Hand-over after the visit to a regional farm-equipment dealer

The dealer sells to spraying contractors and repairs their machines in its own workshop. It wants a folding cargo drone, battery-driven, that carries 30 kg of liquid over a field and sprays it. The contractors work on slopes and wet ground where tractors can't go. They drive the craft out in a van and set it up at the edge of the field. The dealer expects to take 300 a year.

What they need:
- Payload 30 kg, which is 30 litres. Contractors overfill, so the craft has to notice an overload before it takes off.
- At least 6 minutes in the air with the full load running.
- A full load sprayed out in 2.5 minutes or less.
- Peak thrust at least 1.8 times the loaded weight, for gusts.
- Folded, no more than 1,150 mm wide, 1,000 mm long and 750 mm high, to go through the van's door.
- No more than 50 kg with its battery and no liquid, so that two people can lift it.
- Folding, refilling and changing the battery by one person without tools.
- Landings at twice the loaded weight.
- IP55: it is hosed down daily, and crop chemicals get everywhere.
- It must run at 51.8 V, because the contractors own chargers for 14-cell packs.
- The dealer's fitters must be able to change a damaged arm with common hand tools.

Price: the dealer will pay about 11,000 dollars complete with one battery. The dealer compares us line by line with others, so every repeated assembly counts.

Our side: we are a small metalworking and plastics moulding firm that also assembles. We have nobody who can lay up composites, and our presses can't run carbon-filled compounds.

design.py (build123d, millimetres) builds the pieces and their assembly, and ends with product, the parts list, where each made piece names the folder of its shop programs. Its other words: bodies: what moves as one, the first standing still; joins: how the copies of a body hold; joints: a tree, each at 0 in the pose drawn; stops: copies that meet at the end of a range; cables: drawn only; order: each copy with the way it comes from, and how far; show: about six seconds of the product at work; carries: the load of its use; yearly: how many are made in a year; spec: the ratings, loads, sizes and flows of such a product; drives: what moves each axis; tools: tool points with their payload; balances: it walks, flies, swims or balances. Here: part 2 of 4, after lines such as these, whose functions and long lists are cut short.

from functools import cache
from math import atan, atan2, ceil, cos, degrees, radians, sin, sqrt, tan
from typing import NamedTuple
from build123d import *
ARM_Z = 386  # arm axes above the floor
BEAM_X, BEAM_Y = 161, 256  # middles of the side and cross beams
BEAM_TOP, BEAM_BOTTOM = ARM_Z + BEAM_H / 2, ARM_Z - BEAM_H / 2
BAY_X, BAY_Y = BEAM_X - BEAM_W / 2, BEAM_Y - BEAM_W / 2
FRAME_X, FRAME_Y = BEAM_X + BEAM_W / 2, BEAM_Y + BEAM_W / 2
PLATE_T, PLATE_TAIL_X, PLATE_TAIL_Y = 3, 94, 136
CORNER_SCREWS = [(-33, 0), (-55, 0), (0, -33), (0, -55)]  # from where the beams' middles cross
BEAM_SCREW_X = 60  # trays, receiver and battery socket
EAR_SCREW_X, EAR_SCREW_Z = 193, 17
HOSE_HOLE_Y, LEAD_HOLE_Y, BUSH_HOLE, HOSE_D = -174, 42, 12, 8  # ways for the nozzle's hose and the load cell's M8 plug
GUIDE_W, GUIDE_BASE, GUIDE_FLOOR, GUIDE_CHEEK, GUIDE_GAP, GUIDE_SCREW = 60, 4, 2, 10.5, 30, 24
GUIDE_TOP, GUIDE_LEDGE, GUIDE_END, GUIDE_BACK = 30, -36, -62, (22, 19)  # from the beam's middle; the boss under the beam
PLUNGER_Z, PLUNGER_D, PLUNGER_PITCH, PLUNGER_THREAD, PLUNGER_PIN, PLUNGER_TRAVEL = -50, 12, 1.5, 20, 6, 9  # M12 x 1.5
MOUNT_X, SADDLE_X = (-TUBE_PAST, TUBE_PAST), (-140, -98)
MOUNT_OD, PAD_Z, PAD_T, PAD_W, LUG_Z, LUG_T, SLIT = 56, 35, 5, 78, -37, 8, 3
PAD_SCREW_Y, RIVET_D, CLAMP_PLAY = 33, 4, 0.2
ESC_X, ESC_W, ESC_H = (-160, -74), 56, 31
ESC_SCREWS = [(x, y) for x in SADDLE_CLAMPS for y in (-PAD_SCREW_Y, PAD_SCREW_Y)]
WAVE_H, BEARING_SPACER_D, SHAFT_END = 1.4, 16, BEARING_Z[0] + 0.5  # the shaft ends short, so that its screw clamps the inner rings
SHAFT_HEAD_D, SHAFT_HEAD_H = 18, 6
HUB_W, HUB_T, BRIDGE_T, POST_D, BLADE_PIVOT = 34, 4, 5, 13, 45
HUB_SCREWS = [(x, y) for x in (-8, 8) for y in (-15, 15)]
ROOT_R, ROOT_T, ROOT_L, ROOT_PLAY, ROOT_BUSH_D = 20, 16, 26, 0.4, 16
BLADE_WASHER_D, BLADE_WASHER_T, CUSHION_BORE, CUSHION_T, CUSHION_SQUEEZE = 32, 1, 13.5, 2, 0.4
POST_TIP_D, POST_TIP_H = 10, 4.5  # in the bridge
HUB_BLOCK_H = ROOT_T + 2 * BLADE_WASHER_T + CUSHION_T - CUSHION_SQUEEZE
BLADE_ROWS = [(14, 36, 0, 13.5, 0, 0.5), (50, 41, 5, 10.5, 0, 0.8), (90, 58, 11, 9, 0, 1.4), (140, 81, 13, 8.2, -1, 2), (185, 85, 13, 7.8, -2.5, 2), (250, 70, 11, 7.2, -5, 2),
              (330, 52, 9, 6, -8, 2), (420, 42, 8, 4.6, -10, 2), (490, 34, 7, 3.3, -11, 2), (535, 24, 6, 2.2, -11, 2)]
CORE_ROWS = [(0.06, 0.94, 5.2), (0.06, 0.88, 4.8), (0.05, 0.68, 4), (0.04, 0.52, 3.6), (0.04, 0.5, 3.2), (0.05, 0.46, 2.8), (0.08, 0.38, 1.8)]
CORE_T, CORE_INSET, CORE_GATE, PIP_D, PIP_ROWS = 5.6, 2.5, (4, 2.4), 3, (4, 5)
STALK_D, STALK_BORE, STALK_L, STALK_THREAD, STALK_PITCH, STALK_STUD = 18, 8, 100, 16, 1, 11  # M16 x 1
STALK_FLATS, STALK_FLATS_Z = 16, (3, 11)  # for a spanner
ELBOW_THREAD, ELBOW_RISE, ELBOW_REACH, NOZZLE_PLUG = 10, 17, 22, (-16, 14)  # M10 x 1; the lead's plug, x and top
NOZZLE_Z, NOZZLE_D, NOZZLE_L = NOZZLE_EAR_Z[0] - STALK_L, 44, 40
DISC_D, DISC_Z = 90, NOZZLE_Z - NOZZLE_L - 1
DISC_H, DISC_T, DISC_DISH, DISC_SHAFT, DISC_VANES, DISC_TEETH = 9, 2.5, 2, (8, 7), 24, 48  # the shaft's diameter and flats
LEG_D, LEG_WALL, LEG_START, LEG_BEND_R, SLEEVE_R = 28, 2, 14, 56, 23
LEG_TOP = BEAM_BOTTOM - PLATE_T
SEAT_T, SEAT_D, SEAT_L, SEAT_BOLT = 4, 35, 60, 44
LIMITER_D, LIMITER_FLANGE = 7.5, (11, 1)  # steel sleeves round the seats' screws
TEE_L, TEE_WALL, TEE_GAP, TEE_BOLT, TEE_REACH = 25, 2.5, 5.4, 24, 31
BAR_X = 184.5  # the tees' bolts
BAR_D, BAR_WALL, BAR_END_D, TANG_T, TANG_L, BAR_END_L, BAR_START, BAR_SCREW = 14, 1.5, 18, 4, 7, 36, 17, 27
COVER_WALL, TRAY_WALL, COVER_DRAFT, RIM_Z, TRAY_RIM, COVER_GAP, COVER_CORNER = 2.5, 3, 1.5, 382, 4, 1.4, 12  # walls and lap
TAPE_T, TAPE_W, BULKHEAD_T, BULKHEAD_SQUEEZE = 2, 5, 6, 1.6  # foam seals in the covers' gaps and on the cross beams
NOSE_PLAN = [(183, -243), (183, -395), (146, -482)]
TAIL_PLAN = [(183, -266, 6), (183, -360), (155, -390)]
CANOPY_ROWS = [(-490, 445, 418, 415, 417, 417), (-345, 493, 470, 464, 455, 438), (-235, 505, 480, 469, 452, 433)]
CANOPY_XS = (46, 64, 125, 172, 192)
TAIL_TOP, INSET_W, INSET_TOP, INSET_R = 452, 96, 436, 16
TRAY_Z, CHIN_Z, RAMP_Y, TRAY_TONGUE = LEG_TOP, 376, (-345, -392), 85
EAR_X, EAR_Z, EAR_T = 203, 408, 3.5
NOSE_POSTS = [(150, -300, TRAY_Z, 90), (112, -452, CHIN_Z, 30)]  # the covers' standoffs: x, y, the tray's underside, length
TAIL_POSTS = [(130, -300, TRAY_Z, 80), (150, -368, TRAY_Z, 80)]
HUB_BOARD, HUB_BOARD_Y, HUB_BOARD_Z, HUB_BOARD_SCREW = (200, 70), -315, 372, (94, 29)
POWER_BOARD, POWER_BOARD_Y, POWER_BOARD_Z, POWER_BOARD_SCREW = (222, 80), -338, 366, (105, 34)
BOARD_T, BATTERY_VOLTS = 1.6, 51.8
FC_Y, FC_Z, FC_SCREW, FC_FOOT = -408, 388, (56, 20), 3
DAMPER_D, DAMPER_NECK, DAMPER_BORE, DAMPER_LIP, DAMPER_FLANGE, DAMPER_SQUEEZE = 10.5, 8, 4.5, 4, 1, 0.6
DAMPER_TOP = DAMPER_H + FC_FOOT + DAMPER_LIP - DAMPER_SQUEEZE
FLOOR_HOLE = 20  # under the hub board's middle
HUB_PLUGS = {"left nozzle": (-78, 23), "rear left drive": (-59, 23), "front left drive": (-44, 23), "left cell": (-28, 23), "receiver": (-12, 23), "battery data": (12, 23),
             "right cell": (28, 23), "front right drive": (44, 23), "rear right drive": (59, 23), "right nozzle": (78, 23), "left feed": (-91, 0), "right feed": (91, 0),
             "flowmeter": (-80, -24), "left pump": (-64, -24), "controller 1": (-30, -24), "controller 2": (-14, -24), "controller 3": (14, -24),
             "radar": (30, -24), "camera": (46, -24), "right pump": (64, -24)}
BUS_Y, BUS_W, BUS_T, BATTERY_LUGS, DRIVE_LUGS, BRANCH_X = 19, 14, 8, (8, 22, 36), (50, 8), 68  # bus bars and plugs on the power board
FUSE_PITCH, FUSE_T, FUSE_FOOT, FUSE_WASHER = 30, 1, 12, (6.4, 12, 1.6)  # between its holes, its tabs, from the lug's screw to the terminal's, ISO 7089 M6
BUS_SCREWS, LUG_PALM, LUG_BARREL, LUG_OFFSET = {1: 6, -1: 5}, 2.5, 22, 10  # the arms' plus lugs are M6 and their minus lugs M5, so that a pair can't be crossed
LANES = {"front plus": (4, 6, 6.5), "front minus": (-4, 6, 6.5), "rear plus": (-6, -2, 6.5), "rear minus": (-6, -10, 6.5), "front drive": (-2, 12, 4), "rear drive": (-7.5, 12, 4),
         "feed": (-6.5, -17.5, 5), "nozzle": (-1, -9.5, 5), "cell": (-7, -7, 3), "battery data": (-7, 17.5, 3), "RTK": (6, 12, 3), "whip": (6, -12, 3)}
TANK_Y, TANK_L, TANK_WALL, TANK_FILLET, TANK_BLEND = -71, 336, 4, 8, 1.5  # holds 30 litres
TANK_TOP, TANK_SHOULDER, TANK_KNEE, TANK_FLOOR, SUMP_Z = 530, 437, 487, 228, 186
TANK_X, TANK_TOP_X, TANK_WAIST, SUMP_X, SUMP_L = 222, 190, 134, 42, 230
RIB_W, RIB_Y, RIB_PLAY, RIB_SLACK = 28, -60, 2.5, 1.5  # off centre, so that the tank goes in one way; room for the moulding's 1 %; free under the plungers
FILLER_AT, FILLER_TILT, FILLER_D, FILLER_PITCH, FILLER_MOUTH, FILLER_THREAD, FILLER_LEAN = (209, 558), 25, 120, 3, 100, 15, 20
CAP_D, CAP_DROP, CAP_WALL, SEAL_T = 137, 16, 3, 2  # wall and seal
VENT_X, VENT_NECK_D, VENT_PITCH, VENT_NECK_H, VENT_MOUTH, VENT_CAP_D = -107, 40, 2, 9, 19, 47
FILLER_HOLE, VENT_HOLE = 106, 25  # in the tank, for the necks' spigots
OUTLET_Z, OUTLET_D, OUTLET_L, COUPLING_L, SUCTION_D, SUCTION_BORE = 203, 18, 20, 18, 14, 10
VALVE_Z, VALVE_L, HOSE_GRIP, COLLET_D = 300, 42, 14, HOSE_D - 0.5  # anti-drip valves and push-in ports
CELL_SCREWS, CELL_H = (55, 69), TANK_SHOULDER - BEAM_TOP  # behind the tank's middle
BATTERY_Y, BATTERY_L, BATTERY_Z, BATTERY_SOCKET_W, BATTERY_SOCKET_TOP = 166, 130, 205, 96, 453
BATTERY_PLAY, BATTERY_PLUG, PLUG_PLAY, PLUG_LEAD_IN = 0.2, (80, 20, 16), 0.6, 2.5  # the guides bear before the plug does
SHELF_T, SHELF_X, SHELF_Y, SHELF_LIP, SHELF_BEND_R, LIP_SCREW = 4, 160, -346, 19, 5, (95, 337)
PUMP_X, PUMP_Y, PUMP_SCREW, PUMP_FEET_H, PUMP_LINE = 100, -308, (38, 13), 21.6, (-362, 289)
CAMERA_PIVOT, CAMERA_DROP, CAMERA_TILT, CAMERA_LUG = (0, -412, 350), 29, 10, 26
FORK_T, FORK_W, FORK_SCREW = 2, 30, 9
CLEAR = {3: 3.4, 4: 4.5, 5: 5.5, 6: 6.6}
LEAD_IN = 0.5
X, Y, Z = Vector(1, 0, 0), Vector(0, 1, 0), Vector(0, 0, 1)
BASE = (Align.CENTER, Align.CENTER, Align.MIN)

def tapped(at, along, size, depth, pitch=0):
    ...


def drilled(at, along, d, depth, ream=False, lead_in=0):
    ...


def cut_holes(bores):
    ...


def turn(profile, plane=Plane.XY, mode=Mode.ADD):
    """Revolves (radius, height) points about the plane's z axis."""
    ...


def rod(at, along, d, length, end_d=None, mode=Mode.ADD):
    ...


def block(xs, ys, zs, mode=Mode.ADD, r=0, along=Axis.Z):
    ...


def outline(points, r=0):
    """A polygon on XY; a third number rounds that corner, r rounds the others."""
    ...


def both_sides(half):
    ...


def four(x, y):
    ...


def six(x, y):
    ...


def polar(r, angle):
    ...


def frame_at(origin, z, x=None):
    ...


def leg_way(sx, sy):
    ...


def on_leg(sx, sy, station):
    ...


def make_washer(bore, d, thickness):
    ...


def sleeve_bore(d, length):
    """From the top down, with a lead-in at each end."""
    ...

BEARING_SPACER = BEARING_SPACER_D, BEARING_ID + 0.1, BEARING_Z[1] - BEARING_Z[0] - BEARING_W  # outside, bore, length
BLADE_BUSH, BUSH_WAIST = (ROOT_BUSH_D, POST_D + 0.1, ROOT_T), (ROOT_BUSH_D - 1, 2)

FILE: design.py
def make_bearing_spacer():
    """Between the inner rings: the shaft's screw clamps no ball."""
    d, bore, length = BEARING_SPACER
    with BuildPart() as spacer:
        turn([(d / 2, 0), (d / 2, length), *sleeve_bore(bore, length)])
    return spacer.part


def make_wave_washer():
    """At its working height; FREE 3.4."""
    def rim(r):
        return Edge.make_spline([(*polar(r, a), (WAVE_H - 0.3) * (1 + cos(radians(3 * a))) / 2) for a in range(0, 360, 10)], periodic=True)

    with BuildPart() as washer:
        extrude(Face.make_surface_from_curves(rim(11.5), rim(13.8)), 0.3, dir=Z)
    return washer.part


BLADE_PIVOTS = [(0, -BLADE_PIVOT), (0, BLADE_PIVOT)]
BLOCK_HALF = BLADE_PIVOT - ROOT_R - ROOT_PLAY


def clamp_outline():
    with BuildSketch() as plan:
        SlotCenterToCenter(2 * BLADE_PIVOT, HUB_W, rotation=90)
    return plan.sketch


HUB_H, HUB_RECESS = HUB_T + HUB_BLOCK_H, 10
POST, POST_TIP = POST_D - 0.1, POST_TIP_D - 0.15  # less their play


def hub_holes():
    return [drilled((x, y, HUB_H), -Z, CLEAR[4], HUB_H + 0.5) for x, y in HUB_SCREWS] + [tapped((x, y, HUB_H + POST_TIP_H), -Z, 5, 13) for x, y in BLADE_PIVOTS]


def make_propeller_hub():
    """The posts' tips stand in the bridge, so that a blade pulls on both plates."""
    with BuildPart() as hub:
        extrude(clamp_outline(), HUB_T)
        block((-HUB_W / 2, HUB_W / 2), (-BLOCK_HALF, BLOCK_HALF), (HUB_T, HUB_H))
        for x, y in BLADE_PIVOTS:
            rod((x, y, HUB_T), Z, POST, HUB_BLOCK_H)
            rod((x, y, HUB_H), Z, POST_TIP, POST_TIP_H)
        rod((0, 0, 0), Z, SHAFT_HEAD_D, HUB_RECESS, mode=Mode.SUBTRACT)
        cut_holes(hub_holes())
    return hub.part


def bridge_holes():
    return [drilled((x, y, 0), Z, POST_TIP_D, BRIDGE_T + 1, True, LEAD_IN) for x, y in BLADE_PIVOTS]


def make_propeller_bridge():
    with BuildPart() as bridge:
        with BuildSketch():
            add(clamp_outline())
            with Locations(*HUB_SCREWS):
                Circle(CLEAR[4] / 2, mode=Mode.SUBTRACT)
        extrude(amount=BRIDGE_T)
        cut_holes(bridge_holes())
    return bridge.part


def make_blade_cushion():
    """Squeezed by the bridge, it gives the blade about 1.5 N m of friction between its two PTFE washers."""
    return make_washer(CUSHION_BORE, BLADE_WASHER_D, CUSHION_T)


def camber(row, hand, u):
    """A point of the mean line, u = 0 at the leading and 1 at the trailing edge."""
    span, chord, pitch, _, rise, _ = row
    y = chord * cos(radians(pitch)) * (0.5 - u)
    return Vector(span, hand * y, y * tan(radians(pitch)) + 0.009 * pitch * chord * u * (1 - u) + rise)


def aerofoil(row, hand):
    thickness, thinning = row[3], row[5]
    thickest = 1 / (1 + 2 * thinning)

    def skin(u, up):
        half = thickness / 2 * sqrt(u / thickest) * ((1 - u) / (1 - thickest)) ** thinning + 0.45 * u
        return camber(row, hand, u) + up * half * Z

    stations = (1, 0.91, 0.77, 0.59, 0.4, 0.22, 0.1, 0.025)
    points = [*(skin(u, 1) for u in stations), skin(0, 0), *(skin(u, -1) for u in stations[::-1])]
    return Face(Wire([Edge.make_spline(points, parameters=list(range(len(points)))), Edge.make_line(points[-1], points[0])]))


def bush_outside():
    (d, _, length), (waist, wide) = BLADE_BUSH, BUSH_WAIST
    half = [(d / 2, 0), (d / 2, (length - wide) / 2), (waist / 2, (length - wide) / 2)]
    return half + [(r, length - z) for r, z in half[::-1]]


def make_blade_bush():
    """Moulded into the eye of the blade's core, keyed by its waist."""
    with BuildPart() as bush:
        turn([*bush_outside(), *sleeve_bore(*BLADE_BUSH[1:])])
    return bush.part


def root_outline(inset=0):
    r, end = ROOT_R - inset, ROOT_L - inset
    with BuildSketch() as root:
        add(outline([(0, -r), (end, -r, 4), (end, r, 4), (0, r)]))
        Circle(r)
        split(bisect_by=Plane.YZ.offset(0.2 - r))  # a flat for the gate
    return root.sketch


@cache
def blade_outside(hand):
    """Along +x from its pivot; hand 1 turns anticlockwise as seen from above. The solid root bears twice the 7.2 kN of full speed, and the sections
    stay stable in twist to 5,600 rpm."""
    with BuildPart() as blade:
        loft([aerofoil(row, hand) for row in BLADE_ROWS])
        extrude(root_outline(), ROOT_T / 2, both=True, taper=1)
    return blade.part


def core_edges(n, hand=1):
    return [camber(BLADE_ROWS[n], hand, u) for u in CORE_ROWS[n][:2]]


def core_section(n):
    (front, back), thickness = core_edges(n), CORE_ROWS[n][2]
    points = [front + (back - front) * u + up * (0.3 + (thickness - 0.6) * sqrt(u * (1 - u))) * Z for up in (1, -1) for u in (0, 0.15, 0.5, 0.85, 1)[::up]]
    upper, lower = points[:5], points[5:]
    return Face(Wire([Edge.make_spline(upper), Edge.make_line(upper[-1], lower[0]), Edge.make_spline(lower), Edge.make_line(lower[-1], upper[0])]))


@cache
def core_body():
    """With the pips that centre it in the blade's mould."""
    with BuildPart() as core:
        loft([core_section(n) for n in range(len(CORE_ROWS))], ruled=True)
        extrude(root_outline(CORE_INSET), CORE_T / 2, both=True, taper=1)
        for front, back in (core_edges(n) for n in PIP_ROWS):
            turn([(0, -6), (PIP_D / 2 - 0.3, -6), (PIP_D / 2, 0), (PIP_D / 2 - 0.3, 6), (0, 6)], Plane((front + back) / 2))
    return core.part


def make_anticlockwise_core():
    """The blade is moulded in two shots of one nylon, so that its thick sections freeze without voids"""
    with BuildPart() as core:
        add(core_body())
        add(blade_outside(1), mode=Mode.INTERSECT)
        turn([(0, 0), *bush_outside(), (0, ROOT_T)], Plane.XY.offset(-ROOT_T / 2), Mode.SUBTRACT)
    return core.part


def make_clockwise_core():
    return mirror(make_anticlockwise_core(), Plane.XZ)


def gate_stub():
    """What is left of the core's gate."""
    wide, deep = CORE_GATE
    return Solid.make_box(0.4, wide, deep, Plane((CORE_INSET - ROOT_R + 0.1, -wide / 2, -deep / 2)))


def make_anticlockwise_blade():
    """The second shot, which fuses with the warm core."""
    with BuildPart() as blade:
        add(blade_outside(1))
        add(core_body(), mode=Mode.SUBTRACT)
        Cylinder(ROOT_BUSH_D / 2, ROOT_T, mode=Mode.SUBTRACT)
        add(gate_stub(), mode=Mode.SUBTRACT)
    return blade.part


def make_clockwise_blade():
    return mirror(make_anticlockwise_blade(), Plane.XZ)


STALK_RELIEF = (STALK_THREAD / 2 - 0.7, 2.5)  # radius, width
STALK_PORT = tapped((0, 0, STALK_L + STALK_STUD), -Z, ELBOW_THREAD, 8, 1)


def make_nozzle_stalk():
    """The pipe from the hose's elbow down to the nozzle; M16 x 1 at both ends, the upper one set with thread lock."""
    stud, (neck, wide) = STALK_THREAD / 2, STALK_RELIEF
    end = [(STALK_BORE / 2, -STALK_STUD), (neck, -STALK_STUD), (stud, stud - neck - STALK_STUD), (stud, -wide), (neck, -wide), (neck, 0), (STALK_D / 2, 0)]
    with BuildPart() as stalk:
        turn([*end, *[(r, STALK_L - z) for r, z in end[::-1]]])
        for side in (-1, 1):
            block((-STALK_D, STALK_D), (side * STALK_FLATS / 2, side * STALK_D), STALK_FLATS_Z, Mode.SUBTRACT)
        cut_holes([STALK_PORT])
    return stalk.part


def make_hose_elbow():
    """Seals on z = 0 and swivels; the hose comes from -x."""
    with BuildPart() as elbow:
        rod((0, 0, 0), -Z, ELBOW_THREAD, 6)
        hexagon(13, 0, 6)
        rod((0, 0, 6), Z, 12, ELBOW_RISE - 6)
        rod((7, 0, ELBOW_RISE), -X, 14, ELBOW_REACH + 7)
        rod((-ELBOW_REACH, 0, ELBOW_RISE), X, HOSE_D, HOSE_GRIP, mode=Mode.SUBTRACT)
        rod((3.5, 0, ELBOW_RISE), -X, 6.5, ELBOW_REACH, mode=Mode.SUBTRACT)
        rod((0, 0, -6), Z, 6, ELBOW_RISE + 6, mode=Mode.SUBTRACT)
    return elbow.part


def make_nozzle_motor():
    """Hangs from z = 0; liquid comes in by the stalk and leaves round the shaft, under the skirt."""
    r, low = NOZZLE_D / 2, -NOZZLE_L
    with BuildPart() as motor:
        turn([(0, 0), (12, 0), (r - 3, -5), (r, -9), (r, -17), (r - 2.5, -19), (r - 2.5, low + 6), (r, low + 1), (r + 7, low - 3), (r + 7, low - 4), (r + 4, low - 4), (r - 3, low), (0, low)])
        with Locations((0, 0, -17)), PolarLocations(r - 1, 4, 45):
            Cylinder(3.5, 9, align=BASE)
        rod((NOZZLE_PLUG[0], 0, NOZZLE_PLUG[1]), -Z, 10, NOZZLE_PLUG[1] + 10)
        rod((0, 0, 0), -Z, STALK_THREAD, STALK_STUD + SEAL_T - SEAL_SQUEEZE, mode=Mode.SUBTRACT)
        rod((0, 0, 0), -Z, STALK_BORE, STALK_STUD + 5, mode=Mode.SUBTRACT)
        rod((0, 0, low), Z, 12.1, 4, mode=Mode.SUBTRACT)
        rod((0, 0, low + 4), Z, 35.1, 18, mode=Mode.SUBTRACT)
    return motor.part


def disc_shaft(play=0):
    d, flats = DISC_SHAFT
    with BuildSketch() as section:
        Circle((d + play) / 2)
        Rectangle(2 * d, flats + play, mode=Mode.INTERSECT)
    return section.sketch


def make_nozzle_rotor():
    with BuildPart() as rotor:
        turn([(0, 21.95), (17.5, 21.95), (17.5, 4.05), (6, 4.05), (6, -1), (0, -1)], Plane.XY.offset(-NOZZLE_L))
        extrude(Pos(0, 0, -NOZZLE_L - 8.8) * disc_shaft(), 7.8)
        rod((0, 0, -NOZZLE_L - 8.8), Z, 4, 12, mode=Mode.SUBTRACT)
    return rotor.part


def make_spray_disc():
    """A shallow dish: its vanes bring the liquid up to speed, and its teeth part it into even threads."""
    r, floor, rim = DISC_D / 2, DISC_T - DISC_H, DISC_DISH - DISC_H
    teeth = outline([polar(r - 2 + 2 * (n % 2), 180 * n / DISC_TEETH) for n in range(2 * DISC_TEETH)])
    with BuildPart() as disc:
        turn([(0, -DISC_H), (30, -DISC_H), (r - 3, rim), (r + 1, rim), (r + 1, rim + DISC_T), (r - 3, rim + DISC_T), (30, floor), (7.5, floor), (6.2, floor + 1.3), (6, 0), (0, 0)])
        extrude(Pos(0, 0, -DISC_H) * teeth, DISC_H, taper=1, mode=Mode.INTERSECT)
        with BuildSketch(Plane.XY.offset(floor)), PolarLocations(27.5, DISC_VANES, 180 / DISC_TEETH):
            Rectangle(31, 1.4)
        extrude(amount=DISC_DISH + 0.5, taper=2)
        extrude(disc_shaft(0.1), -DISC_H, mode=Mode.SUBTRACT)
    return disc.part


def make_speed_controller():
    (start, end), half = ESC_X, ESC_W / 2
    with BuildPart() as esc:
        block(ESC_X, (-half, half), (PAD_Z, PAD_Z + ESC_H), r=5)
        with Locations(*[(x, 0, PAD_Z + ESC_H) for x in range(start + 9, end - 6, 6)]):
            Box(3.4, ESC_W, 18, mode=Mode.SUBTRACT)
        block(SADDLE_X, (-PAD_W / 2, PAD_W / 2), (PAD_Z, PAD_Z + 9), r=4)
        for x, y in ESC_SCREWS:
            rod((x, y, PAD_Z), Z, 4, 9, mode=Mode.SUBTRACT)
    return esc.part


# ---- Landing gear
def seat_way(sy):
    """The leg in its seat's own frame, whose x is the way that the leg leans."""
    down = leg_way(1, sy).Z
    return Vector(sqrt(1 - down ** 2), 0, down)


def on_seat(dx, dy, sy, hand):
    """A place on the frame's corner, seen from the seat."""
    way = leg_way(1, sy)
    x, y, _ = Vector(dx, dy).rotate(Axis.Z, -degrees(atan2(abs(way.Y), way.X)))
    return x, hand * y


def seat_holes(sy, hand):
    bores = [drilled((*on_seat(*spot, sy, hand), 0), -Z, LIMITER_D + 0.1, SEAT_T + 1) for spot in CORNER_SCREWS]
    return bores + [drilled(seat_way(sy) * SEAT_BOLT + Y * SEAT_D / 2, -Y, CLEAR[4], SEAT_D + 1)]


def seat_moulding(sy, hand):
    """An angle flange under the frame's corner, with the leg's socket."""
    def flange(inset):
        far, side, nose = -65 + inset, 13 - inset, 24 - inset
        edge = [(nose, nose, 20), (-20, nose, 10), (-30, side, 10), (far, side, 5), (far, -side, 5), (-22 + inset, -side, 5)]
        return outline([(*on_seat(x, y, sy, hand), r) for x, y, r in edge + [(y, x, r) for x, y, r in edge[:0:-1]]])

    way = seat_way(sy)
    with BuildPart() as seat:
        rod(way * -16, way, SEAT_D + 1, SEAT_L + 16, SEAT_D - 0.6)
        split(bisect_by=Plane.XY.offset(-1), keep=Keep.BOTTOM)
        loft([flange(0), Pos(way * (SEAT_T / -way.Z)) * flange(0.15)], ruled=True)
        rod(way * LEG_START, way, LEG_D + 0.3, SEAT_L - LEG_START, LEG_D + 1.15, mode=Mode.SUBTRACT)
        rod(way * LEG_START, -way, LEG_D - 1.5, 28, LEG_D - 2.2, mode=Mode.SUBTRACT)  # cored out above the leg's shoulder
    return seat.part


def make_seat(sy, hand):
    with BuildPart() as seat:
        add(seat_moulding(sy, hand))
        cut_holes(seat_holes(sy, hand))
    return seat.part


def make_leg_seat():
    return make_seat(-1, 1)


def make_mirrored_leg_seat():
    return make_seat(-1, -1)


def make_rear_leg_seat():
    return make_seat(1, 1)


def make_limiter():
    """Takes the screw's squeeze past the nylon; its flange stands on z = 0."""
    wide, high = LIMITER_FLANGE
    with BuildPart() as limiter:
        turn([(2.65, high), (wide / 2, high), (wide / 2, 0), (LIMITER_D / 2, 0), (LIMITER_D / 2, -SEAT_T), (2.65, -SEAT_T)])
    return limiter.part


def make_tube(d, wall, length, bores=()):
    with BuildPart() as tube:
        with BuildSketch():
            Circle(d / 2)
            Circle(d / 2 - wall, mode=Mode.SUBTRACT)
        extrude(amount=length)
        if bores:
            cut_holes(bores)
    return tube.part


def leg_length(sy):
    """To where leg and skid would meet."""
    return (SLEEVE_R - LEG_TOP) / leg_way(1, sy).Z


def hoop_frame(side):
    """x along the skid, y toward the frame."""
    return frame_at((on_leg(side, 1, leg_length(1)).X, 0, SLEEVE_R), Y.cross(-leg_way(side, 1)), Y)


def on_hoop(sy, up, along=0):
    """A point of the hoop's centre line, up the leg or along the skid from their corner."""
    x, y, _ = (hoop_frame(1).inverse() * Pos(on_leg(1, sy, leg_length(sy) - up))).position
    return Vector(x - sy * along, y)


def hoop_bend(sy):
    return leg_way(1, sy).get_angle(-sy * Y)


def hoop_tangent(sy):
    return LEG_BEND_R * tan(radians(hoop_bend(sy) / 2))


def bent_tube(d, bore, corners, radius=LEG_BEND_R):
    with BuildPart() as tube:
        with BuildLine() as path:
            FilletPolyline(*corners, radius=radius)
        with BuildSketch(Plane(path.wire() @ 0, Z, path.wire() % 0)):
            Circle(d / 2)
            Circle(bore / 2, mode=Mode.SUBTRACT)
        sweep(path=path.wire())
    return tube.part


def hoop_holes(side):
    bolts = [hoop_frame(side).inverse() * frame_at(on_leg(side, sy, SEAT_BOLT), Z.cross(leg_way(side, sy))) for sy in (-1, 1)]
    return [drilled((bolt * Pos(0, 0, -LEG_D / 2)).position, bolt.z_axis.direction, CLEAR[4], LEG_D + 1) for bolt in bolts]


def make_hoop(side=1):
    """Two legs and the skid between them, of one tube."""
    corners = [on_hoop(-1, leg_length(-1) - LEG_START), on_hoop(-1, 0), on_hoop(1, 0), on_hoop(1, leg_length(1) - LEG_START)]
    with BuildPart() as hoop:
        add(bent_tube(LEG_D, LEG_D - 2 * LEG_WALL, corners))
        cut_holes(hoop_holes(side))
    return hoop.part


def make_mirrored_hoop():
    return make_hoop(-1)


def make_foot_sleeve(sy, up, along):
    """As it lies round the hoop's bend."""
    return bent_tube(2 * SLEEVE_R, LEG_D - 0.8, [on_hoop(sy, hoop_tangent(sy) + up), on_hoop(sy, 0), on_hoop(sy, 0, hoop_tangent(sy) + along)])


def tee_section():
    ear = TEE_GAP / 2 + TEE_WALL
    with BuildSketch() as section:
        Circle(LEG_D / 2 + TEE_WALL)
        add(outline([(0, -ear), (TEE_REACH, -ear, 0.5), (TEE_REACH, ear, 0.5), (0, ear)]))
        Circle((LEG_D + CLAMP_PLAY) / 2, mode=Mode.SUBTRACT)
    return section.sketch


def tee_holes():
    return [drilled((TEE_BOLT, TEE_GAP / 2 + TEE_WALL, 0), -Y, CLEAR[4], TEE_GAP + 2 * TEE_WALL + 1)]


def make_tee():
    """A slit band on the leg; the crossbar's bolt draws it shut."""
    with BuildPart() as tee:
        extrude(tee_section(), TEE_L / 2, both=True)
        block((0, TEE_REACH), (-TEE_GAP / 2, TEE_GAP / 2), (-TEE_L, TEE_L), Mode.SUBTRACT)
        cut_holes(tee_holes())
    return tee.part


TANG_ROOT, BAR_END_BORE = 14, BAR_D + 0.25


def bar_end_holes():
    return [drilled((0, TANG_T / 2, 0), -Y, CLEAR[4], TANG_T + 1), drilled((0, BAR_END_D / 2, BAR_SCREW), -Y, CLEAR[3], BAR_END_D + 1)]


def bar_end_outside():
    r = BAR_END_D / 2
    return [(r - 4, -TANG_L + 1), (r, -1), (r, BAR_END_L - 0.5), (r - 0.5, BAR_END_L)]


def make_bar_end():
    with BuildPart() as end:
        turn([(0, -TANG_L + 1), *bar_end_outside(), (0, BAR_END_L)])
        rod((0, 0, BAR_START), Z, BAR_END_BORE, BAR_END_L, mode=Mode.SUBTRACT)
        for side in (-1, 1):
            block((-BAR_END_D, BAR_END_D), (side * TANG_T / 2, side * BAR_END_D), (-TANG_L, TANG_ROOT), Mode.SUBTRACT)
        cut_holes(bar_end_holes())
    return end.part


BAR_L = 2 * (BAR_X - BAR_START)


def crossbar_holes():
    return [drilled((0, BAR_D / 2, z), -Y, CLEAR[3], BAR_D + 1) for z in (BAR_SCREW - BAR_START, BAR_L - BAR_SCREW + BAR_START)]


def make_crossbar():
    return make_tube(BAR_D, BAR_WALL, BAR_L, crossbar_holes())


# ---- Covers and trays, drawn at the nose's end of the frame
def cover_prism(plan, inset, z, height, back=None):
    """The plan, set in and drafted away from z."""
    half = [(plan[0][0], back) if back else plan[0], *plan[1:]]
    with BuildPart() as prism:
        with BuildSketch(Plane.XY.offset(z)):
            add(outline(both_sides(half), COVER_CORNER))
            if inset:
                offset(amount=-inset, kind=Kind.INTERSECTION)
        extrude(amount=height, taper=COVER_DRAFT)
    return prism.part


def canopy_section(row, inset):
    y, *heights = row
    half = [(x - 0.4 * inset, z - 1.06 * inset, r) for x, z, r in zip(CANOPY_XS, heights, (20 - inset, 14 + inset, 250, 14 - inset, 0))]
    return Plane.XZ.offset(-y) * outline(both_sides([*half, (half[-1][0], TRAY_Z, 0)]))


@cache
def canopy_body(inset):
    with BuildPart() as roof:
        loft([canopy_section(row, inset) for row in CANOPY_ROWS], ruled=True)
        fillet(roof.edges().filter_by(lambda e: abs(e.center().Y - CANOPY_ROWS[1][0]) < 0.01 and e.bounding_box().min.Z > 400), 40)
    with BuildPart() as body:
        add(cover_prism(NOSE_PLAN, inset, RIM_Z, 140))
        add(roof.part, mode=Mode.INTERSECT)
        if not inset:
            tops = [e for f in body.faces().filter_by(lambda f: f.normal_at().Z > 0.2) for e in f.edges()]
            walls = body.faces().filter_by(lambda f: abs(f.normal_at().Z - sin(radians(COVER_DRAFT))) < 0.005)
            fillet([e for f in walls for e in f.edges() if any(e.is_same(t) for t in tops)], 5)
    return body.part


@cache
def tail_body(inset):
    top, bevel = TAIL_TOP - inset, 16 - 0.6 * inset
    with BuildPart() as body:
        add(cover_prism(TAIL_PLAN, inset, RIM_Z, top - RIM_Z))
        side, back = TAIL_PLAN[0][0] - inset, TAIL_PLAN[-1][1] + inset
        extrude(Plane.XZ * outline(both_sides([(side + 5, TRAY_Z), (side + 5, top - bevel - 5), (side - bevel - 5, top + 5)])), 400, mode=Mode.INTERSECT)
        extrude(Plane.YZ * outline([(0, TRAY_Z), (back - 5, TRAY_Z), (back - 5, top - bevel - 5), (back + bevel + 5, top + 5), (0, top + 5)]), 400, both=True, mode=Mode.INTERSECT)
    return body.part


def mirrored(posts):
    return [(side * x, *rest) for x, *rest in posts for side in (-1, 1)]


PLATE_TOP = BEAM_TOP + PLATE_T


def deck(above):
    """The cross beam and its corner plates as seen from the front, grown by this much."""
    step = PLATE_TAIL_X - above
    return Plane.XZ * outline(both_sides([(220, TRAY_Z), (220, PLATE_TOP + above), (step, PLATE_TOP + above), (step - 0.1, BEAM_TOP + above)]))


def round_socket(gap):
    """The battery socket's plan, grown by this much and open toward the battery."""
    with BuildSketch(Plane.XY.offset(BEAM_TOP)) as plan, Locations((0, -BAY_Y)):
        RectangleRounded(BATTERY_SOCKET_W + 2 * gap, 82 + 2 * gap, 3 + gap)
    return plan.sketch


@cache
def cover_cutouts(nose):
    """The step that clears the frame, and the notch for the nose inset or the battery socket."""
    with BuildPart() as cutouts:
        extrude(Plane.YZ * outline([(-FRAME_Y - 1.2, TRAY_Z), (-FRAME_Y - 0.3, PLATE_TOP + TAPE_T), (-200, PLATE_TOP + TAPE_T), (-200, TRAY_Z)]), 220, both=True)
        extrude(deck(COVER_GAP), 300, mode=Mode.INTERSECT)
        if nose:
            notch = outline(both_sides([(INSET_W / 2 + 1.5, TRAY_Z), (INSET_W / 2, INSET_TOP, INSET_R)]))
            extrude(Plane.XZ.offset(-NOSE_PLAN[-1][1] - 6) * notch, 40)
        else:
            extrude(round_socket(COVER_GAP + 0.1), TAIL_TOP - BEAM_TOP + 6, taper=0.6)
    return cutouts.part


def make_cover(body, posts, nose):
    with BuildPart() as room:
        add(body(COVER_WALL))
        for x, y, z, length in mirrored(posts):  # bosses for M4 inserts
            turn([(2.5, 0), (5, 0), (5.7, 40), (2.2, 40), (2.5, 9)], Plane((x, y, z + TRAY_WALL + length)), Mode.SUBTRACT)
    with BuildPart() as cover:
        add(body(0))
        add(room.part, mode=Mode.SUBTRACT)
        add(cover_cutouts(nose), mode=Mode.SUBTRACT)
    return cover.part


def make_canopy():
    return make_cover(canopy_body, NOSE_POSTS, True)


def make_tail_cover():
    return make_cover(tail_body, TAIL_POSTS, False)


PARTING_Z = RIM_Z - 1
TRAY_INSET = COVER_WALL + COVER_GAP


@cache
def tray_body(nose, inset):
    """What lies under the parting, open toward the cross beam."""
    with BuildPart() as body:
        add(cover_prism(NOSE_PLAN if nose else TAIL_PLAN, TRAY_INSET + inset, PARTING_Z, TRAY_Z + inset - PARTING_Z, back=-200))
        if nose:
            lead = 0.25 * inset
            under = [(RAMP_Y[0] + lead + 10, TRAY_Z - 5), (RAMP_Y[0] + lead + 10, TRAY_Z + inset), (RAMP_Y[0] + lead, TRAY_Z + inset), (RAMP_Y[1] + lead, CHIN_Z + inset), (-500, CHIN_Z + inset), (-500, TRAY_Z - 5)]
            extrude(Plane.YZ * outline(under), 200, both=True, mode=Mode.SUBTRACT)
    return body.part


def tray_bosses(nose):
    """x, y and top of the bosses for the board and the flight controller."""
    if not nose:
        return [(x, POWER_BOARD_Y + y, POWER_BOARD_Z) for x, y in six(*POWER_BOARD_SCREW)]
    return [(x, HUB_BOARD_Y + y, HUB_BOARD_Z) for x, y in six(*HUB_BOARD_SCREW)] + [(x, FC_Y + y, FC_Z) for x, y in four(*FC_SCREW)]


FORK_SCREWS = [(0, CAMERA_PIVOT[1] + dy) for dy in (-FORK_SCREW, FORK_SCREW)]


def tongue_face():
    return Plane.XZ * outline(both_sides([(INSET_W / 2 + 4.5, PARTING_Z), (INSET_W / 2 + 3, INSET_TOP + 3.5, INSET_R + 3)]))


def make_tray(nose):
    plan, posts = (NOSE_PLAN, NOSE_POSTS) if nose else (TAIL_PLAN, TAIL_POSTS)
    side, front = plan[0][0] - TRAY_INSET, plan[-1][1] + TRAY_INSET
    with BuildPart() as room:
        add(tray_body(nose, TRAY_WALL))
        for x, y, z in tray_bosses(nose):
            rod((x, y, z), -Z, 6.4, z - TRAY_Z, 6.4 + 0.03 * (z - TRAY_Z), mode=Mode.SUBTRACT)
    with BuildPart() as rim:
        add(cover_prism(plan, TRAY_INSET, PARTING_Z, TRAY_RIM + 1, back=-200))
        with BuildSketch(Plane.XY.offset(PARTING_Z)):
            add(tray_body(nose, TRAY_WALL).faces().sort_by(Axis.Z)[-1].moved(Pos(0, 0, -PARTING_Z)))
        extrude(amount=TRAY_RIM + 1, taper=-COVER_DRAFT, mode=Mode.SUBTRACT)
    with BuildPart() as tray:
        add(tray_body(nose, 0))
        add(room.part, mode=Mode.SUBTRACT)
        add(rim.part)
        for x, y, z in tray_bosses(nose):
            if z > PARTING_Z:
                rod((x, y, z), -Z, 6.4, z - PARTING_Z, 6.4 + 0.03 * (z - PARTING_Z))
        if nose:  # the tongue that closes the canopy's notch
            high, lean = INSET_TOP + 4 - PARTING_Z, tan(radians(COVER_DRAFT))
            with BuildPart():
                extrude(Plane.YZ * outline([(front, PARTING_Z), (front + 4, PARTING_Z), (front + 3.4, PARTING_Z + high), (front + high * lean, PARTING_Z + high)]), INSET_W, both=True)
                extrude(tongue_face(), 500, mode=Mode.INTERSECT)
            block((-INSET_W / 2 - 4.5, INSET_W / 2 + 4.5), (front + 2, front + 4), (CHIN_Z + 1, PARTING_Z))
            for x, y in FORK_SCREWS:
                rod((x, y, CHIN_Z + TRAY_WALL), Z, 7, 5, 6.7)
        for s in (-1, 1):  # ears for the cross beam
            with BuildPart():
                extrude(Plane.YZ * outline([(-FRAME_Y + 1, BEAM_BOTTOM + 4), (-FRAME_Y - EAR_T + 0.3, BEAM_BOTTOM + 4), (-FRAME_Y - EAR_T, PARTING_Z), (-FRAME_Y - EAR_T + 0.35, EAR_Z), (-FRAME_Y + 1, EAR_Z)]), 220, both=True)
                face = [(side - 2, BEAM_BOTTOM + 4), (EAR_X - 0.4, BEAM_BOTTOM + 4, 3), (EAR_X, PARTING_Z), (EAR_X - 0.4, EAR_Z, 3), (plan[0][0] + 1.6, EAR_Z), (plan[0][0] + 1, PARTING_Z), (side - 2, PARTING_Z)]
                extrude(Plane.XZ * outline([(s * p[0], *p[1:]) for p in face]), 500, mode=Mode.INTERSECT)
            block((s * TRAY_TONGUE, s * 250), (-FRAME_Y, -190), (TRAY_Z - 1, EAR_Z + 1), Mode.SUBTRACT)
        block((-100, 100), (-BAY_Y - 2, -190), (TRAY_Z - 1, EAR_Z), Mode.SUBTRACT)
        for x, y, z, _ in mirrored(posts):
            rod((x, y, z), Z, CLEAR[4], TRAY_WALL, mode=Mode.SUBTRACT)
        for x, y, z in tray_bosses(nose):
            rod((x, y, z), -Z, 2.4, 9.5, mode=Mode.SUBTRACT)
        for x, z in four(EAR_SCREW_X, EAR_SCREW_Z):
            rod((x, -FRAME_Y, ARM_Z + z), -Y, CLEAR[4], EAR_T, mode=Mode.SUBTRACT)
        for s in (-1, 1):
            rod((s * BEAM_SCREW_X, -BEAM_Y, TRAY_Z), Z, CLEAR[4], TRAY_WALL, mode=Mode.SUBTRACT)
        if nose:
            for x, y in FORK_SCREWS:
                rod((x, y, CHIN_Z), Z, 2.4, 8, mode=Mode.SUBTRACT)
            rod((0, HUB_BOARD_Y, TRAY_Z), Z, FLOOR_HOLE, TRAY_WALL, mode=Mode.SUBTRACT)
    return tray.part


def make_nose_tray():
    return make_tray(True)


def make_tail_tray():
    return make_tray(False)

def make_lap_seal(nose):
    """Foam tape, as it lies round the tray's rim and the edge of its tongue."""
    plan = NOSE_PLAN if nose else TAIL_PLAN
    with BuildPart() as seal:
        block((-200, 200), (-500, -FRAME_Y - 1), (RIM_Z, RIM_Z + TRAY_RIM))
        if nose:
            extrude(Pos(0, -400, 0) * tongue_face(), 100)
            split(bisect_by=Plane.XY.offset(RIM_Z))
        add(cover_prism(plan, TRAY_INSET - TAPE_T, PARTING_Z, 70, back=-200), mode=Mode.INTERSECT)
        add([cover_prism(plan, TRAY_INSET, PARTING_Z, 70, back=-200), cover_cutouts(nose)], mode=Mode.SUBTRACT)
    return seal.part


def make_deck_seal(nose):
    """Foam tape, as it lies on the frame under the cover's edge and, at the tail, round the battery socket."""
    with BuildSketch(Plane.XY.offset(BEAM_TOP)) as band:
        add(outline(both_sides(NOSE_PLAN if nose else TAIL_PLAN), COVER_CORNER))
        offset(amount=-TAPE_W, mode=Mode.SUBTRACT)
    with BuildPart() as seal:
        extrude(band.sketch, PLATE_T + TAPE_T)
        extrude(deck(TAPE_T), FRAME_Y, mode=Mode.INTERSECT)
        extrude(deck(0), FRAME_Y, mode=Mode.SUBTRACT)
        if not nose:
            with BuildPart():
                extrude(round_socket(TAPE_T), TAIL_TOP - BEAM_TOP)
                block((-60, 60), (TAIL_PLAN[0][1], 0), (BEAM_TOP, TAIL_TOP), Mode.SUBTRACT)
                block((-60, 60), (-300, -FRAME_Y), (BEAM_TOP, TAIL_TOP - TAPE_W), Mode.SUBTRACT)
            extrude(round_socket(0), TAIL_TOP - BEAM_TOP, mode=Mode.SUBTRACT)
    return seal.part


def bulkhead_leads(nose):
    names = ["feed", *(["front drive", "rear drive", "nozzle", "cell", "RTK", "whip"] if nose else ["front plus", "front minus", "rear plus", "rear minus"])]
    return [(side, LANES[name]) for side in (-1, 1) for name in names + ["battery data"] * (side < 0)]


def make_bulkhead(nose):
    """Foam on the cross beam, about its middle: tray and cover press its edge, and it shuts the windows round the leads.
    Its holes are slit with a knife for the plugs"""
    cover, lean = NOSE_PLAN[0][0] - COVER_WALL + BULKHEAD_SQUEEZE, tan(radians(COVER_DRAFT))
    tray, floor, rim = cover - COVER_GAP - TRAY_WALL, BEAM_BOTTOM - BULKHEAD_SQUEEZE, RIM_Z + TRAY_RIM - 0.5
    edge = [(tray - lean * (rim - floor), floor), (tray, rim), (cover, rim), (cover - lean * (PLATE_TOP - rim), PLATE_TOP), (PLATE_TAIL_X, PLATE_TOP), (PLATE_TAIL_X - 10, BEAM_TOP)]
    with BuildPart() as bulkhead:
        with BuildSketch():
            add(outline(both_sides([(x, z - ARM_Z) for x, z in edge])))
            for side, (x, z, d) in bulkhead_leads(nose):
                with Locations((side * (BEAM_X + x), z)):
                    Circle(d / 2, mode=Mode.SUBTRACT)
        extrude(amount=BULKHEAD_T)
    return bulkhead.part


def make_nose_bulkhead():
    return make_bulkhead(True)


def make_tail_bulkhead():
    return make_bulkhead(False)


def make_board(size, screw, holes):
    with BuildPart() as board:
        with BuildSketch():
            RectangleRounded(*size, 3)
            with Locations(*six(*screw)):
                Circle(1.6, mode=Mode.SUBTRACT)
            for x, y, d in holes:
                with Locations((x, y)):
                    Circle(d / 2, mode=Mode.SUBTRACT)
        extrude(amount=BOARD_T)
    return board.part


def make_hub_board():
    pegs = [(x + side * 8, y + 3.2, 3) for name, (x, y) in HUB_PLUGS.items() if "nozzle" in name for side in (-1, 1)]  # of the Mega-Fit plugs
    return make_board(HUB_BOARD, HUB_BOARD_SCREW, [(0, 0, FLOOR_HOLE), *pegs])


def make_power_board():
    x, y = DRIVE_LUGS
    spots = four(x, BUS_Y) + [(foot, BUS_Y + dy) for foot, dy in four(x + FUSE_PITCH + FUSE_FOOT, y)]
    return make_board(POWER_BOARD, POWER_BOARD_SCREW, [(*spot, 4.3) for spot in spots])


def bus_holes(pole):
    spots = [(pole * x, 0, 6) for x in BATTERY_LUGS] + [(x, y, BUS_SCREWS[pole]) for x, y in four(*DRIVE_LUGS)] + [(side * DRIVE_LUGS[0], 0, 4) for side in (-1, 1)]
    return [tapped((x, y, BUS_T), -Z, size, BUS_T + 2) for x, y, size in spots]


def make_bus_bar(pole):
    """Takes the battery's three lugs and one lug or fuse of each arm, so that no flight current passes the board."""
    (x, y), half = DRIVE_LUGS, BUS_W / 2
    with BuildPart() as bar:
        extrude(outline(both_sides([(x - half, -half), (x - half, -y - half), (x + half, -y - half), (x + half, y + half), (x - half, y + half), (x - half, half)]), 3), BUS_T)
        cut_holes(bus_holes(pole))
    return bar.part


def make_plus_bar():
    return make_bus_bar(1)


def make_minus_bar():
    return make_bus_bar(-1)


def make_fuse_terminal():
    """On the power board; one screw holds an arm's plus lug and the far end of its fuse."""
    with BuildPart() as terminal:
        block((-BUS_W / 2, FUSE_FOOT + 6), (-6, 6), (0, BUS_T), r=2)
        cut_holes([tapped((x, 0, BUS_T), -Z, size, BUS_T + 2) for x, size in ((0, BUS_SCREWS[1]), (FUSE_FOOT, 4))])
    return terminal.part


def make_arm_fuse():
    """Its tabs lie on z = 0; its body stands in the gap between bar and terminal."""
    end = FUSE_PITCH / 2
    with BuildPart() as fuse:
        block((-end - 5.5, end + 5.5), (-5, 5), (0, FUSE_T), r=2)
        block((-7, 7), (-5.5, 5.5), (-4, 5), r=1)
        for side in (-1, 1):
            rod((side * end, 0, 0), Z, BUS_SCREWS[1] + 0.4, FUSE_T, mode=Mode.SUBTRACT)
    return fuse.part


def make_lug(screw, upright=False):
    """A crimped tube lug; its lead leaves along +x, or upward."""
    with BuildPart() as lug:
        with BuildSketch():
            Circle(5.5)
            Rectangle(LUG_OFFSET + 1, 11, align=(Align.MIN, Align.CENTER))
            Circle(screw / 2 + 0.2, mode=Mode.SUBTRACT)
        extrude(amount=LUG_PALM)
        if upright:
            rod((LUG_OFFSET, 0, 0), Z, 8.5, LUG_BARREL)
        else:
            rod((LUG_OFFSET - 2, 0, LUG_PALM + 1.5), X, 7, LUG_BARREL - LUG_OFFSET + 2)
    return lug.part


def make_damper():
    """A grommet in the flight controller's foot: no metal joins the foot to the tray."""
    r, neck, top = DAMPER_D / 2, DAMPER_NECK / 2, FC_FOOT + DAMPER_LIP
    with BuildPart() as damper:
        turn([(DAMPER_BORE / 2, -DAMPER_LIP), (r - 1, -DAMPER_LIP), (r, 0), (neck, 0), (neck, FC_FOOT), (r, FC_FOOT), (r - 1, top), (DAMPER_BORE / 2, top)])
    return damper.part


def make_damper_sleeve():
    """The screw tightens on it, which sets the damper's squeeze."""
    r = DAMPER_NECK / 2 + 0.5
    with BuildPart() as sleeve:
        turn([(1.6, 0), (r, 0), (r, DAMPER_FLANGE), (DAMPER_BORE / 2, DAMPER_FLANGE), (DAMPER_BORE / 2, DAMPER_TOP), (1.6, DAMPER_TOP)])
    return sleeve.part


def make_flight_controller():
    with BuildPart() as unit:
        block((-49, 49), (-28, 28), (0, 24), r=5)
        with Locations(*[(x, -6, 24) for x in range(-39, 40, 6)]):
            Box(3.4, 44, 12, mode=Mode.SUBTRACT)
        for x, y in four(*FC_SCREW):
            block((x - 7, x + 7), (y - 6, y + 6), (0, FC_FOOT), r=3)
            rod((x, y, 0), Z, DAMPER_NECK, FC_FOOT, mode=Mode.SUBTRACT)
        for x in range(-36, 37, 18):
            rod((x, 28, 12), Y, 11, 7)  # sealed sockets
    return unit.part


def make_receiver():
    with BuildPart() as unit:
        block((-45, 45), (-13, 7), (0, 18), r=3)
        block((-BEAM_SCREW_X - 7, BEAM_SCREW_X + 7), (-7, 7), (0, 4), r=4)
        cut_holes([drilled((side * BEAM_SCREW_X, 0, 4), -Z, CLEAR[4], 4) for side in (-1, 1)])
    return unit.part


def make_rtk_antenna():
    with BuildPart() as antenna:
        turn([(0, -9), (5, -9), (5, 0), (15.5, 0), (15.5, 11), (14, 12), (13.5, 60), (12, 62), (0, 62)])
    return antenna.part


def make_whip_antenna():
    with BuildPart() as antenna:
        turn([(0, -9), (5, -9), (5, 0), (7, 0), (7, 4), (4.5, 5), (3.5, 76), (2, 79), (0, 79)])
    return antenna.part


def make_screw_plug():
    with BuildPart() as plug:
        turn([(0, -8), (5, -8), (5, 0), (7, 0), (7, 3), (0, 3)])
        hexagon(5, 3, -5, Mode.SUBTRACT)
    return plug.part


# ---- Tank and battery; the tank is drawn about its own middle in y
FILLER = Plane((FILLER_AT[0], 0, FILLER_AT[1]), Y, (sin(radians(FILLER_TILT)), 0, cos(radians(FILLER_TILT))))


def inset_outline(points, inset):
    with BuildSketch() as section:
        add(outline(both_sides(points)))
        if inset:
            offset(amount=-inset, kind=Kind.INTERSECTION)
    return section.sketch


@cache
def tank_body(inset):
    """The outside, or with an inset of one wall the room in it."""
    half = TANK_L / 2
    with BuildPart() as shoulder:
        front = [(TANK_X - 15, TANK_SHOULDER), (TANK_X, TANK_SHOULDER + 15), (TANK_X, TANK_KNEE), (TANK_TOP_X, TANK_TOP)]
        plan = [(165, -half), (TANK_X + 12, 57 - half), (TANK_X + 12, half - 57), (165, half)]
        side = [(half, TANK_FLOOR), (half, 508), (half - 13, TANK_TOP + 2)]
        extrude(Plane.XZ * inset_outline(front, inset), half, both=True)
        extrude(inset_outline(plan, inset), 600, mode=Mode.INTERSECT)
        extrude(Plane.YZ * inset_outline(side, inset), 300, both=True, mode=Mode.INTERSECT)
        fillet(shoulder.edges(), TANK_FILLET - inset)
        for end in (-1, 1):  # finger scoops
            loft([Pos(0, 0, z) * outline(both_sides([(x + 0.4 * inset, end * (y - 1.15 * inset)), (x + 2 * (half + 9 - y) + 0.4 * inset, end * (half + 9 - 1.15 * inset))]))
                  for x, y, z in ((74, half + 2, 494), (74, half - 24, TANK_TOP + 4))], ruled=True, mode=Mode.SUBTRACT)
    with BuildPart() as belly:
        front = [(SUMP_X, TANK_FLOOR - 12), (TANK_WAIST, TANK_FLOOR), (TANK_WAIST, TANK_KNEE)]
        extrude(Plane.XZ * inset_outline(front, inset), half - 3 - inset, both=True)
        fillet(belly.edges().filter_by(lambda e: abs(abs(e.center().X) - SUMP_X) > 1), 12 - inset)
    with BuildPart() as sump:
        block((inset - SUMP_X + 8, SUMP_X - 8 - inset), (inset - SUMP_L / 2, SUMP_L / 2 - inset), (SUMP_Z + inset, TANK_FLOOR + 12))
        fillet(sump.edges(), TANK_FILLET - inset)
    with BuildPart() as ribs:
        crest, ledge = BAY_X - GUIDE_FLOOR - RIB_PLAY - inset, ARM_Z + PLUNGER_Z - PLUNGER_PIN / 2 - RIB_SLACK
        for low, high in ((ledge - 26, ledge), (ledge + 14, TANK_SHOULDER + 20)):  # the plungers stand in the gap
            block((-crest, crest), (RIB_Y - RIB_W / 2 + inset, RIB_Y + RIB_W / 2 - inset), (low + inset, high - inset))
        fillet(ribs.edges(), max(3 - inset, 0.5))
    with BuildPart() as filler:
        r, top, low = FILLER_D / 2 - inset, -FILLER_THREAD - inset, -FILLER_THREAD - 10
        turn([(0, top), (r - 1, top), (r, top - 1), (r, low), (0, low)], FILLER)
        loft([FILLER.offset(low) * Face(Wire.make_circle(r)), FILLER.offset(-85) * Pos(0, FILLER_LEAN) * Face(Wire.make_circle(r))], ruled=True)
    body = belly.part
    for part in (sump, ribs, shoulder, filler):
        joined = body + part.part
        body = joined.fillet(TANK_BLEND + inset, new_edges(body, part.part, combined=joined))
    return body


def tank_holes():
    return [drilled((VENT_X, 0, TANK_TOP), -Z, VENT_HOLE, TANK_WALL + 2), drilled((0, -SUMP_L / 2, OUTLET_Z), Y, OUTLET_D, TANK_WALL + 2)]


def make_tank():
    with BuildPart() as tank:
        add(tank_body(0))
        add(tank_body(TANK_WALL), mode=Mode.SUBTRACT)
        rod(FILLER.origin, -FILLER.z_dir, FILLER_HOLE, FILLER_THREAD + TANK_WALL + 2, mode=Mode.SUBTRACT)
        cut_holes(tank_holes())
    return tank.part


SEAL_SQUEEZE, SPIGOT_L = 0.3, 4
FILLER_NECK = FILLER_D, FILLER_THREAD, FILLER_HOLE - 0.1, FILLER_MOUTH  # thread, height, spigot, bore
VENT_NECK = VENT_NECK_D, VENT_NECK_H, VENT_HOLE - 0.1, VENT_MOUTH


def make_neck(d, height, spigot, bore):
    """A threaded ring that is spin-welded to the tank under the cap; z = 0 is its mouth."""
    with BuildPart() as neck:
        turn([(bore / 2, 0), (d / 2 - 1, 0), (d / 2, -1), (d / 2, -height), (spigot / 2, -height), (spigot / 2, -height - SPIGOT_L), (bore / 2, -height - SPIGOT_L)])
    return neck.part


def make_filler_neck():
    return make_neck(*FILLER_NECK)


def make_vent_neck():
    return make_neck(*VENT_NECK)


def cap_saddle(inset):
    """The lug for the tether."""
    with BuildPart() as saddle:
        with BuildSketch(), Locations((26 - CAP_D / 2, 0)):
            RectangleRounded(36 - 2 * inset, 16 - 2 * inset, 4 - inset)
        extrude(amount=15 - inset, taper=3)
    return saddle.part


def make_filler_cap():
    """z = 0 bears on the seal. A double skirt: the inner one carries the thread."""
    r, neck, drop = CAP_D / 2, FILLER_D / 2, CAP_DROP
    with BuildPart() as cap:
        turn([(0, 0), (neck, 0), (neck, -drop), (neck + 2, -drop), (neck + 2.3, 0), (r - 2.8, 0), (r - 2.3, -drop), (r + 1.8, -drop), (r + 1.7, 3 - drop), (r - 0.15, 3.5 - drop), (r - 0.6, 0.5), (r - 3, CAP_WALL),
              (r - 9, CAP_WALL), (r - 10, CAP_WALL + 2), (r - 12.5, CAP_WALL + 2), (r - 13.5, CAP_WALL), (10, CAP_WALL), (9, CAP_WALL + 1.4), (0, CAP_WALL + 1.4)])
        with Locations((0, 0, -drop)), PolarLocations(r - 0.8, 18, 10):
            Cone(2.2, 1.7, drop - 2, align=BASE)  # grip ribs
        with BuildSketch(Plane.XY.offset(CAP_WALL)), PolarLocations(33, 8, 22.5):
            Rectangle(44, 2)
        extrude(amount=1.5)
        add(cap_saddle(0))
        add(cap_saddle(2.5), mode=Mode.SUBTRACT)
    return cap.part


def make_filler_seal():
    return make_washer(FILLER_MOUTH + 2, FILLER_D - 0.4, SEAL_T)


VENT_CAP_DROP, BREATHER_D = VENT_NECK_H + 0.5, 4
VENT_CAP_OUTSIDE = [(VENT_CAP_D / 2 - 1, 2.5), (VENT_CAP_D / 2, 1.5), (VENT_CAP_D / 2, -VENT_CAP_DROP)]


def make_vent_cap():
    with BuildPart() as cap:
        turn([(BREATHER_D / 2, 0), (BREATHER_D / 2, 2.5), *VENT_CAP_OUTSIDE, (VENT_NECK_D / 2, -VENT_CAP_DROP), (VENT_NECK_D / 2, 0)])
    return cap.part


def make_vent_valve():
    """Its flange seals the vent cap; the bill lets air in and no liquid out."""
    r = BREATHER_D / 2
    with BuildPart() as valve:
        turn([(r, SEAL_T), (18.5, SEAL_T), (18.5, 0), (r + 2, 0), (r + 2, -4), (0.8, -11), (0, -11), (0, -10), (r, -4)])
    return valve.part


def make_tank_outlet():
    """The socket of a quick coupling, in a rubber bush; it shuts when its plug is drawn. z = 0 is the tank's outside."""
    r, bore = OUTLET_D / 2, SUCTION_BORE / 2
    with BuildPart() as outlet:
        turn([(bore, -8), (r - 1, -8), (r + 0.8, -TANK_WALL - 0.8), (r + 0.1, -TANK_WALL - 0.5), (r + 0.1, 0), (r + 3, 0), (r + 3, OUTLET_L), (bore + 2, OUTLET_L), (bore + 2, 5), (bore, 5)])
        block((-6, 6), (r + 1, r + 6), (OUTLET_L - 10, OUTLET_L - 1), r=2, along=Axis.Y)  # its thumb latch
    return outlet.part


def make_coupling_plug():
    """On the suction hose."""
    bore, end = SUCTION_BORE / 2, OUTLET_L + COUPLING_L
    with BuildPart() as plug:
        turn([(bore, 5), (bore + 1.5, 5), (bore + 2.02, 6), (bore + 2.02, OUTLET_L), (bore + 5, OUTLET_L), (bore + 5, OUTLET_L + 3), (bore + 1.5, OUTLET_L + 3), (bore + 1, end), (bore, end)])
    return plug.part


def make_load_cell():
    """A single-point beam; its platform is centred on the origin."""
    end = CELL_SCREWS[1] + 8
    with BuildPart() as cell:
        block((-11, 11), (-40, end), (2, CELL_H - 5))
        block((-11, 11), (CELL_SCREWS[0] - 8, end), (0, 2))
        block((-11, 11), (-40, 40), (CELL_H - 5, CELL_H))
        block((-11, 11), (-14, 47), (CELL_H - 6, CELL_H - 5), Mode.SUBTRACT)
        rod((0, end, 9), Y, 10, 20)  # the lead's M8 plug
        for y in (8, 28):
            rod((-11, y, 7.5), X, 7, 22, mode=Mode.SUBTRACT)
        cut_holes([drilled((0, y, CELL_H - 5), -Z, CLEAR[5], CELL_H) for y in CELL_SCREWS])
    return cell.part


LATCH_Z = BEAM_TOP + 10


def make_battery():
    """14S 30 Ah pack with pointed ribs for the guides, on which it sits, a handle, and a plug head with its latch."""
    half, top, rest = BATTERY_L / 2, BATTERY_SOCKET_TOP + 22, ARM_Z + GUIDE_TOP
    back, (wide, deep, long) = BAY_Y + 1 - BATTERY_Y, BATTERY_PLUG
    crest, flank, low = BAY_X - GUIDE_FLOOR - BATTERY_PLAY, GUIDE_GAP / 2 - BATTERY_PLAY, ARM_Z + GUIDE_END - 20
    with BuildPart() as battery:
        block((-TANK_WAIST, TANK_WAIST), (-half, half), (BATTERY_Z, rest), r=14)
        block((-BAY_X + 1, BAY_X - 1), (-half, half), (rest, top), r=14)
        chamfer(battery.faces().sort_by(Axis.Z)[-1].edges(), 6)
        rib = Pos(0, 0, low) * outline(both_sides([(crest, -flank), (crest, flank)]))
        block((-crest, crest), (-flank, flank), (low, rest), r=1)
        extrude(rib, -20, taper=15)
        for side in (-1, 1):
            rod((side * crest, 0, ARM_Z + PLUNGER_Z), -side * X, PLUNGER_PIN + 1, PLUNGER_TRAVEL, mode=Mode.SUBTRACT)
        block((-80, 80), (-24, 24), (top - 24, top), Mode.SUBTRACT, 10)
        block((-82, 82), (-9, 9), (top - 9, top), r=3, along=Axis.X)
        block((-BATTERY_SOCKET_W / 2, BATTERY_SOCKET_W / 2), (half - 10, back + 38), (BATTERY_SOCKET_TOP + PLUG_PLAY, top - 2), r=5)
        with BuildPart() as plug:
            block((-wide / 2, wide / 2), (back + 20 - deep / 2, back + 20 + deep / 2), (BATTERY_SOCKET_TOP - long, BATTERY_SOCKET_TOP + 1), r=4)
            chamfer(plug.faces().sort_by(Axis.Z)[0].edges(), PLUG_LEAD_IN)
        hook = [(back - 3, BATTERY_SOCKET_TOP + 1), (back - 3, LATCH_Z), (back - 0.6, LATCH_Z), (back + 0.7, LATCH_Z + 3.2), (back - 0.1, LATCH_Z + 3.9), (back - 0.1, BATTERY_SOCKET_TOP + 1)]
        extrude(Plane.YZ * outline(hook), 15, both=True)
        rod((100, 30, top), -Z, 16, 1.5, mode=Mode.SUBTRACT)  # its switch
    return battery.part


def make_battery_socket():
    """On the rear cross beam, about the beam's middle."""
    front, high = BAY_Y + 1 - BEAM_Y, BATTERY_SOCKET_TOP - BEAM_TOP
    wide, deep, long = (size + 2 * PLUG_PLAY for size in BATTERY_PLUG)
    with BuildPart() as socket:
        block((-BATTERY_SOCKET_W / 2, BATTERY_SOCKET_W / 2), (front, front + 40), (0, high), r=3)
        block((-BEAM_SCREW_X - 8, BEAM_SCREW_X + 8), (-8, 8), (0, 4), r=4)
        block((-wide / 2, wide / 2), (front + 20 - deep / 2, front + 20 + deep / 2), (high - long, high), Mode.SUBTRACT, 4)
        block((-16, 16), (front, front + 2), (LATCH_Z - BEAM_TOP - 1, LATCH_Z - BEAM_TOP + 4), Mode.SUBTRACT)
        cut_holes([drilled((side * BEAM_SCREW_X, 0, 4), -Z, CLEAR[4], 4) for side in (-1, 1)])
    return socket.part


# ---- Under the nose
PUMP_SCREWS = [(side * PUMP_X + x, PUMP_Y + y) for side in (-1, 1) for x, y in four(*PUMP_SCREW)]
SHELF_Z = TRAY_Z - SHELF_T
LIP_SCREWS = [(side * LIP_SCREW[0], SHELF_Y, LIP_SCREW[1]) for side in (-1, 1)]  # for the ties of the pumps' leads


def shelf_plan(front):
    notch, wing = NOSE_POSTS[0][0] - 7, PUMP_Y + PUMP_SCREW[1] + 8
    edge = [(TRAY_TONGUE, -BAY_Y - 2, 5), (TRAY_TONGUE, wing, 5), (notch, wing, 3), (notch, NOSE_POSTS[0][1] - 8, 3), (SHELF_X, NOSE_POSTS[0][1] - 8, 3), (SHELF_X, front)]
    with BuildSketch() as plan:
        add(outline(both_sides(edge)))
        with Locations((-BEAM_SCREW_X, -BEAM_Y), (BEAM_SCREW_X, -BEAM_Y)):
            Circle(CLEAR[4] / 2, mode=Mode.SUBTRACT)
        with Locations((0, HUB_BOARD_Y)):
            Circle(12.5, mode=Mode.SUBTRACT)
    return plan.sketch


def shelf_holes():
    return [tapped((x, y, SHELF_Z), Z, 3, SHELF_T + 1) for x, y in PUMP_SCREWS] + [tapped(spot, Y, 3, SHELF_T + 1) for spot in LIP_SCREWS]


def make_pump_shelf():
    bend = SHELF_BEND_R + SHELF_T
    lip = [(SHELF_Y + bend + 1, TRAY_Z), (SHELF_Y, TRAY_Z, bend), (SHELF_Y, TRAY_Z - SHELF_LIP), (SHELF_Y + SHELF_T, TRAY_Z - SHELF_LIP), (SHELF_Y + SHELF_T, SHELF_Z, SHELF_BEND_R), (SHELF_Y + bend + 1, SHELF_Z)]
    with BuildPart() as shelf:
        extrude(Pos(0, 0, SHELF_Z) * shelf_plan(SHELF_Y + bend + 1), SHELF_T)
        extrude(Plane.YZ * outline(lip), SHELF_X, both=True)
        cut_holes(shelf_holes())
    return shelf.part
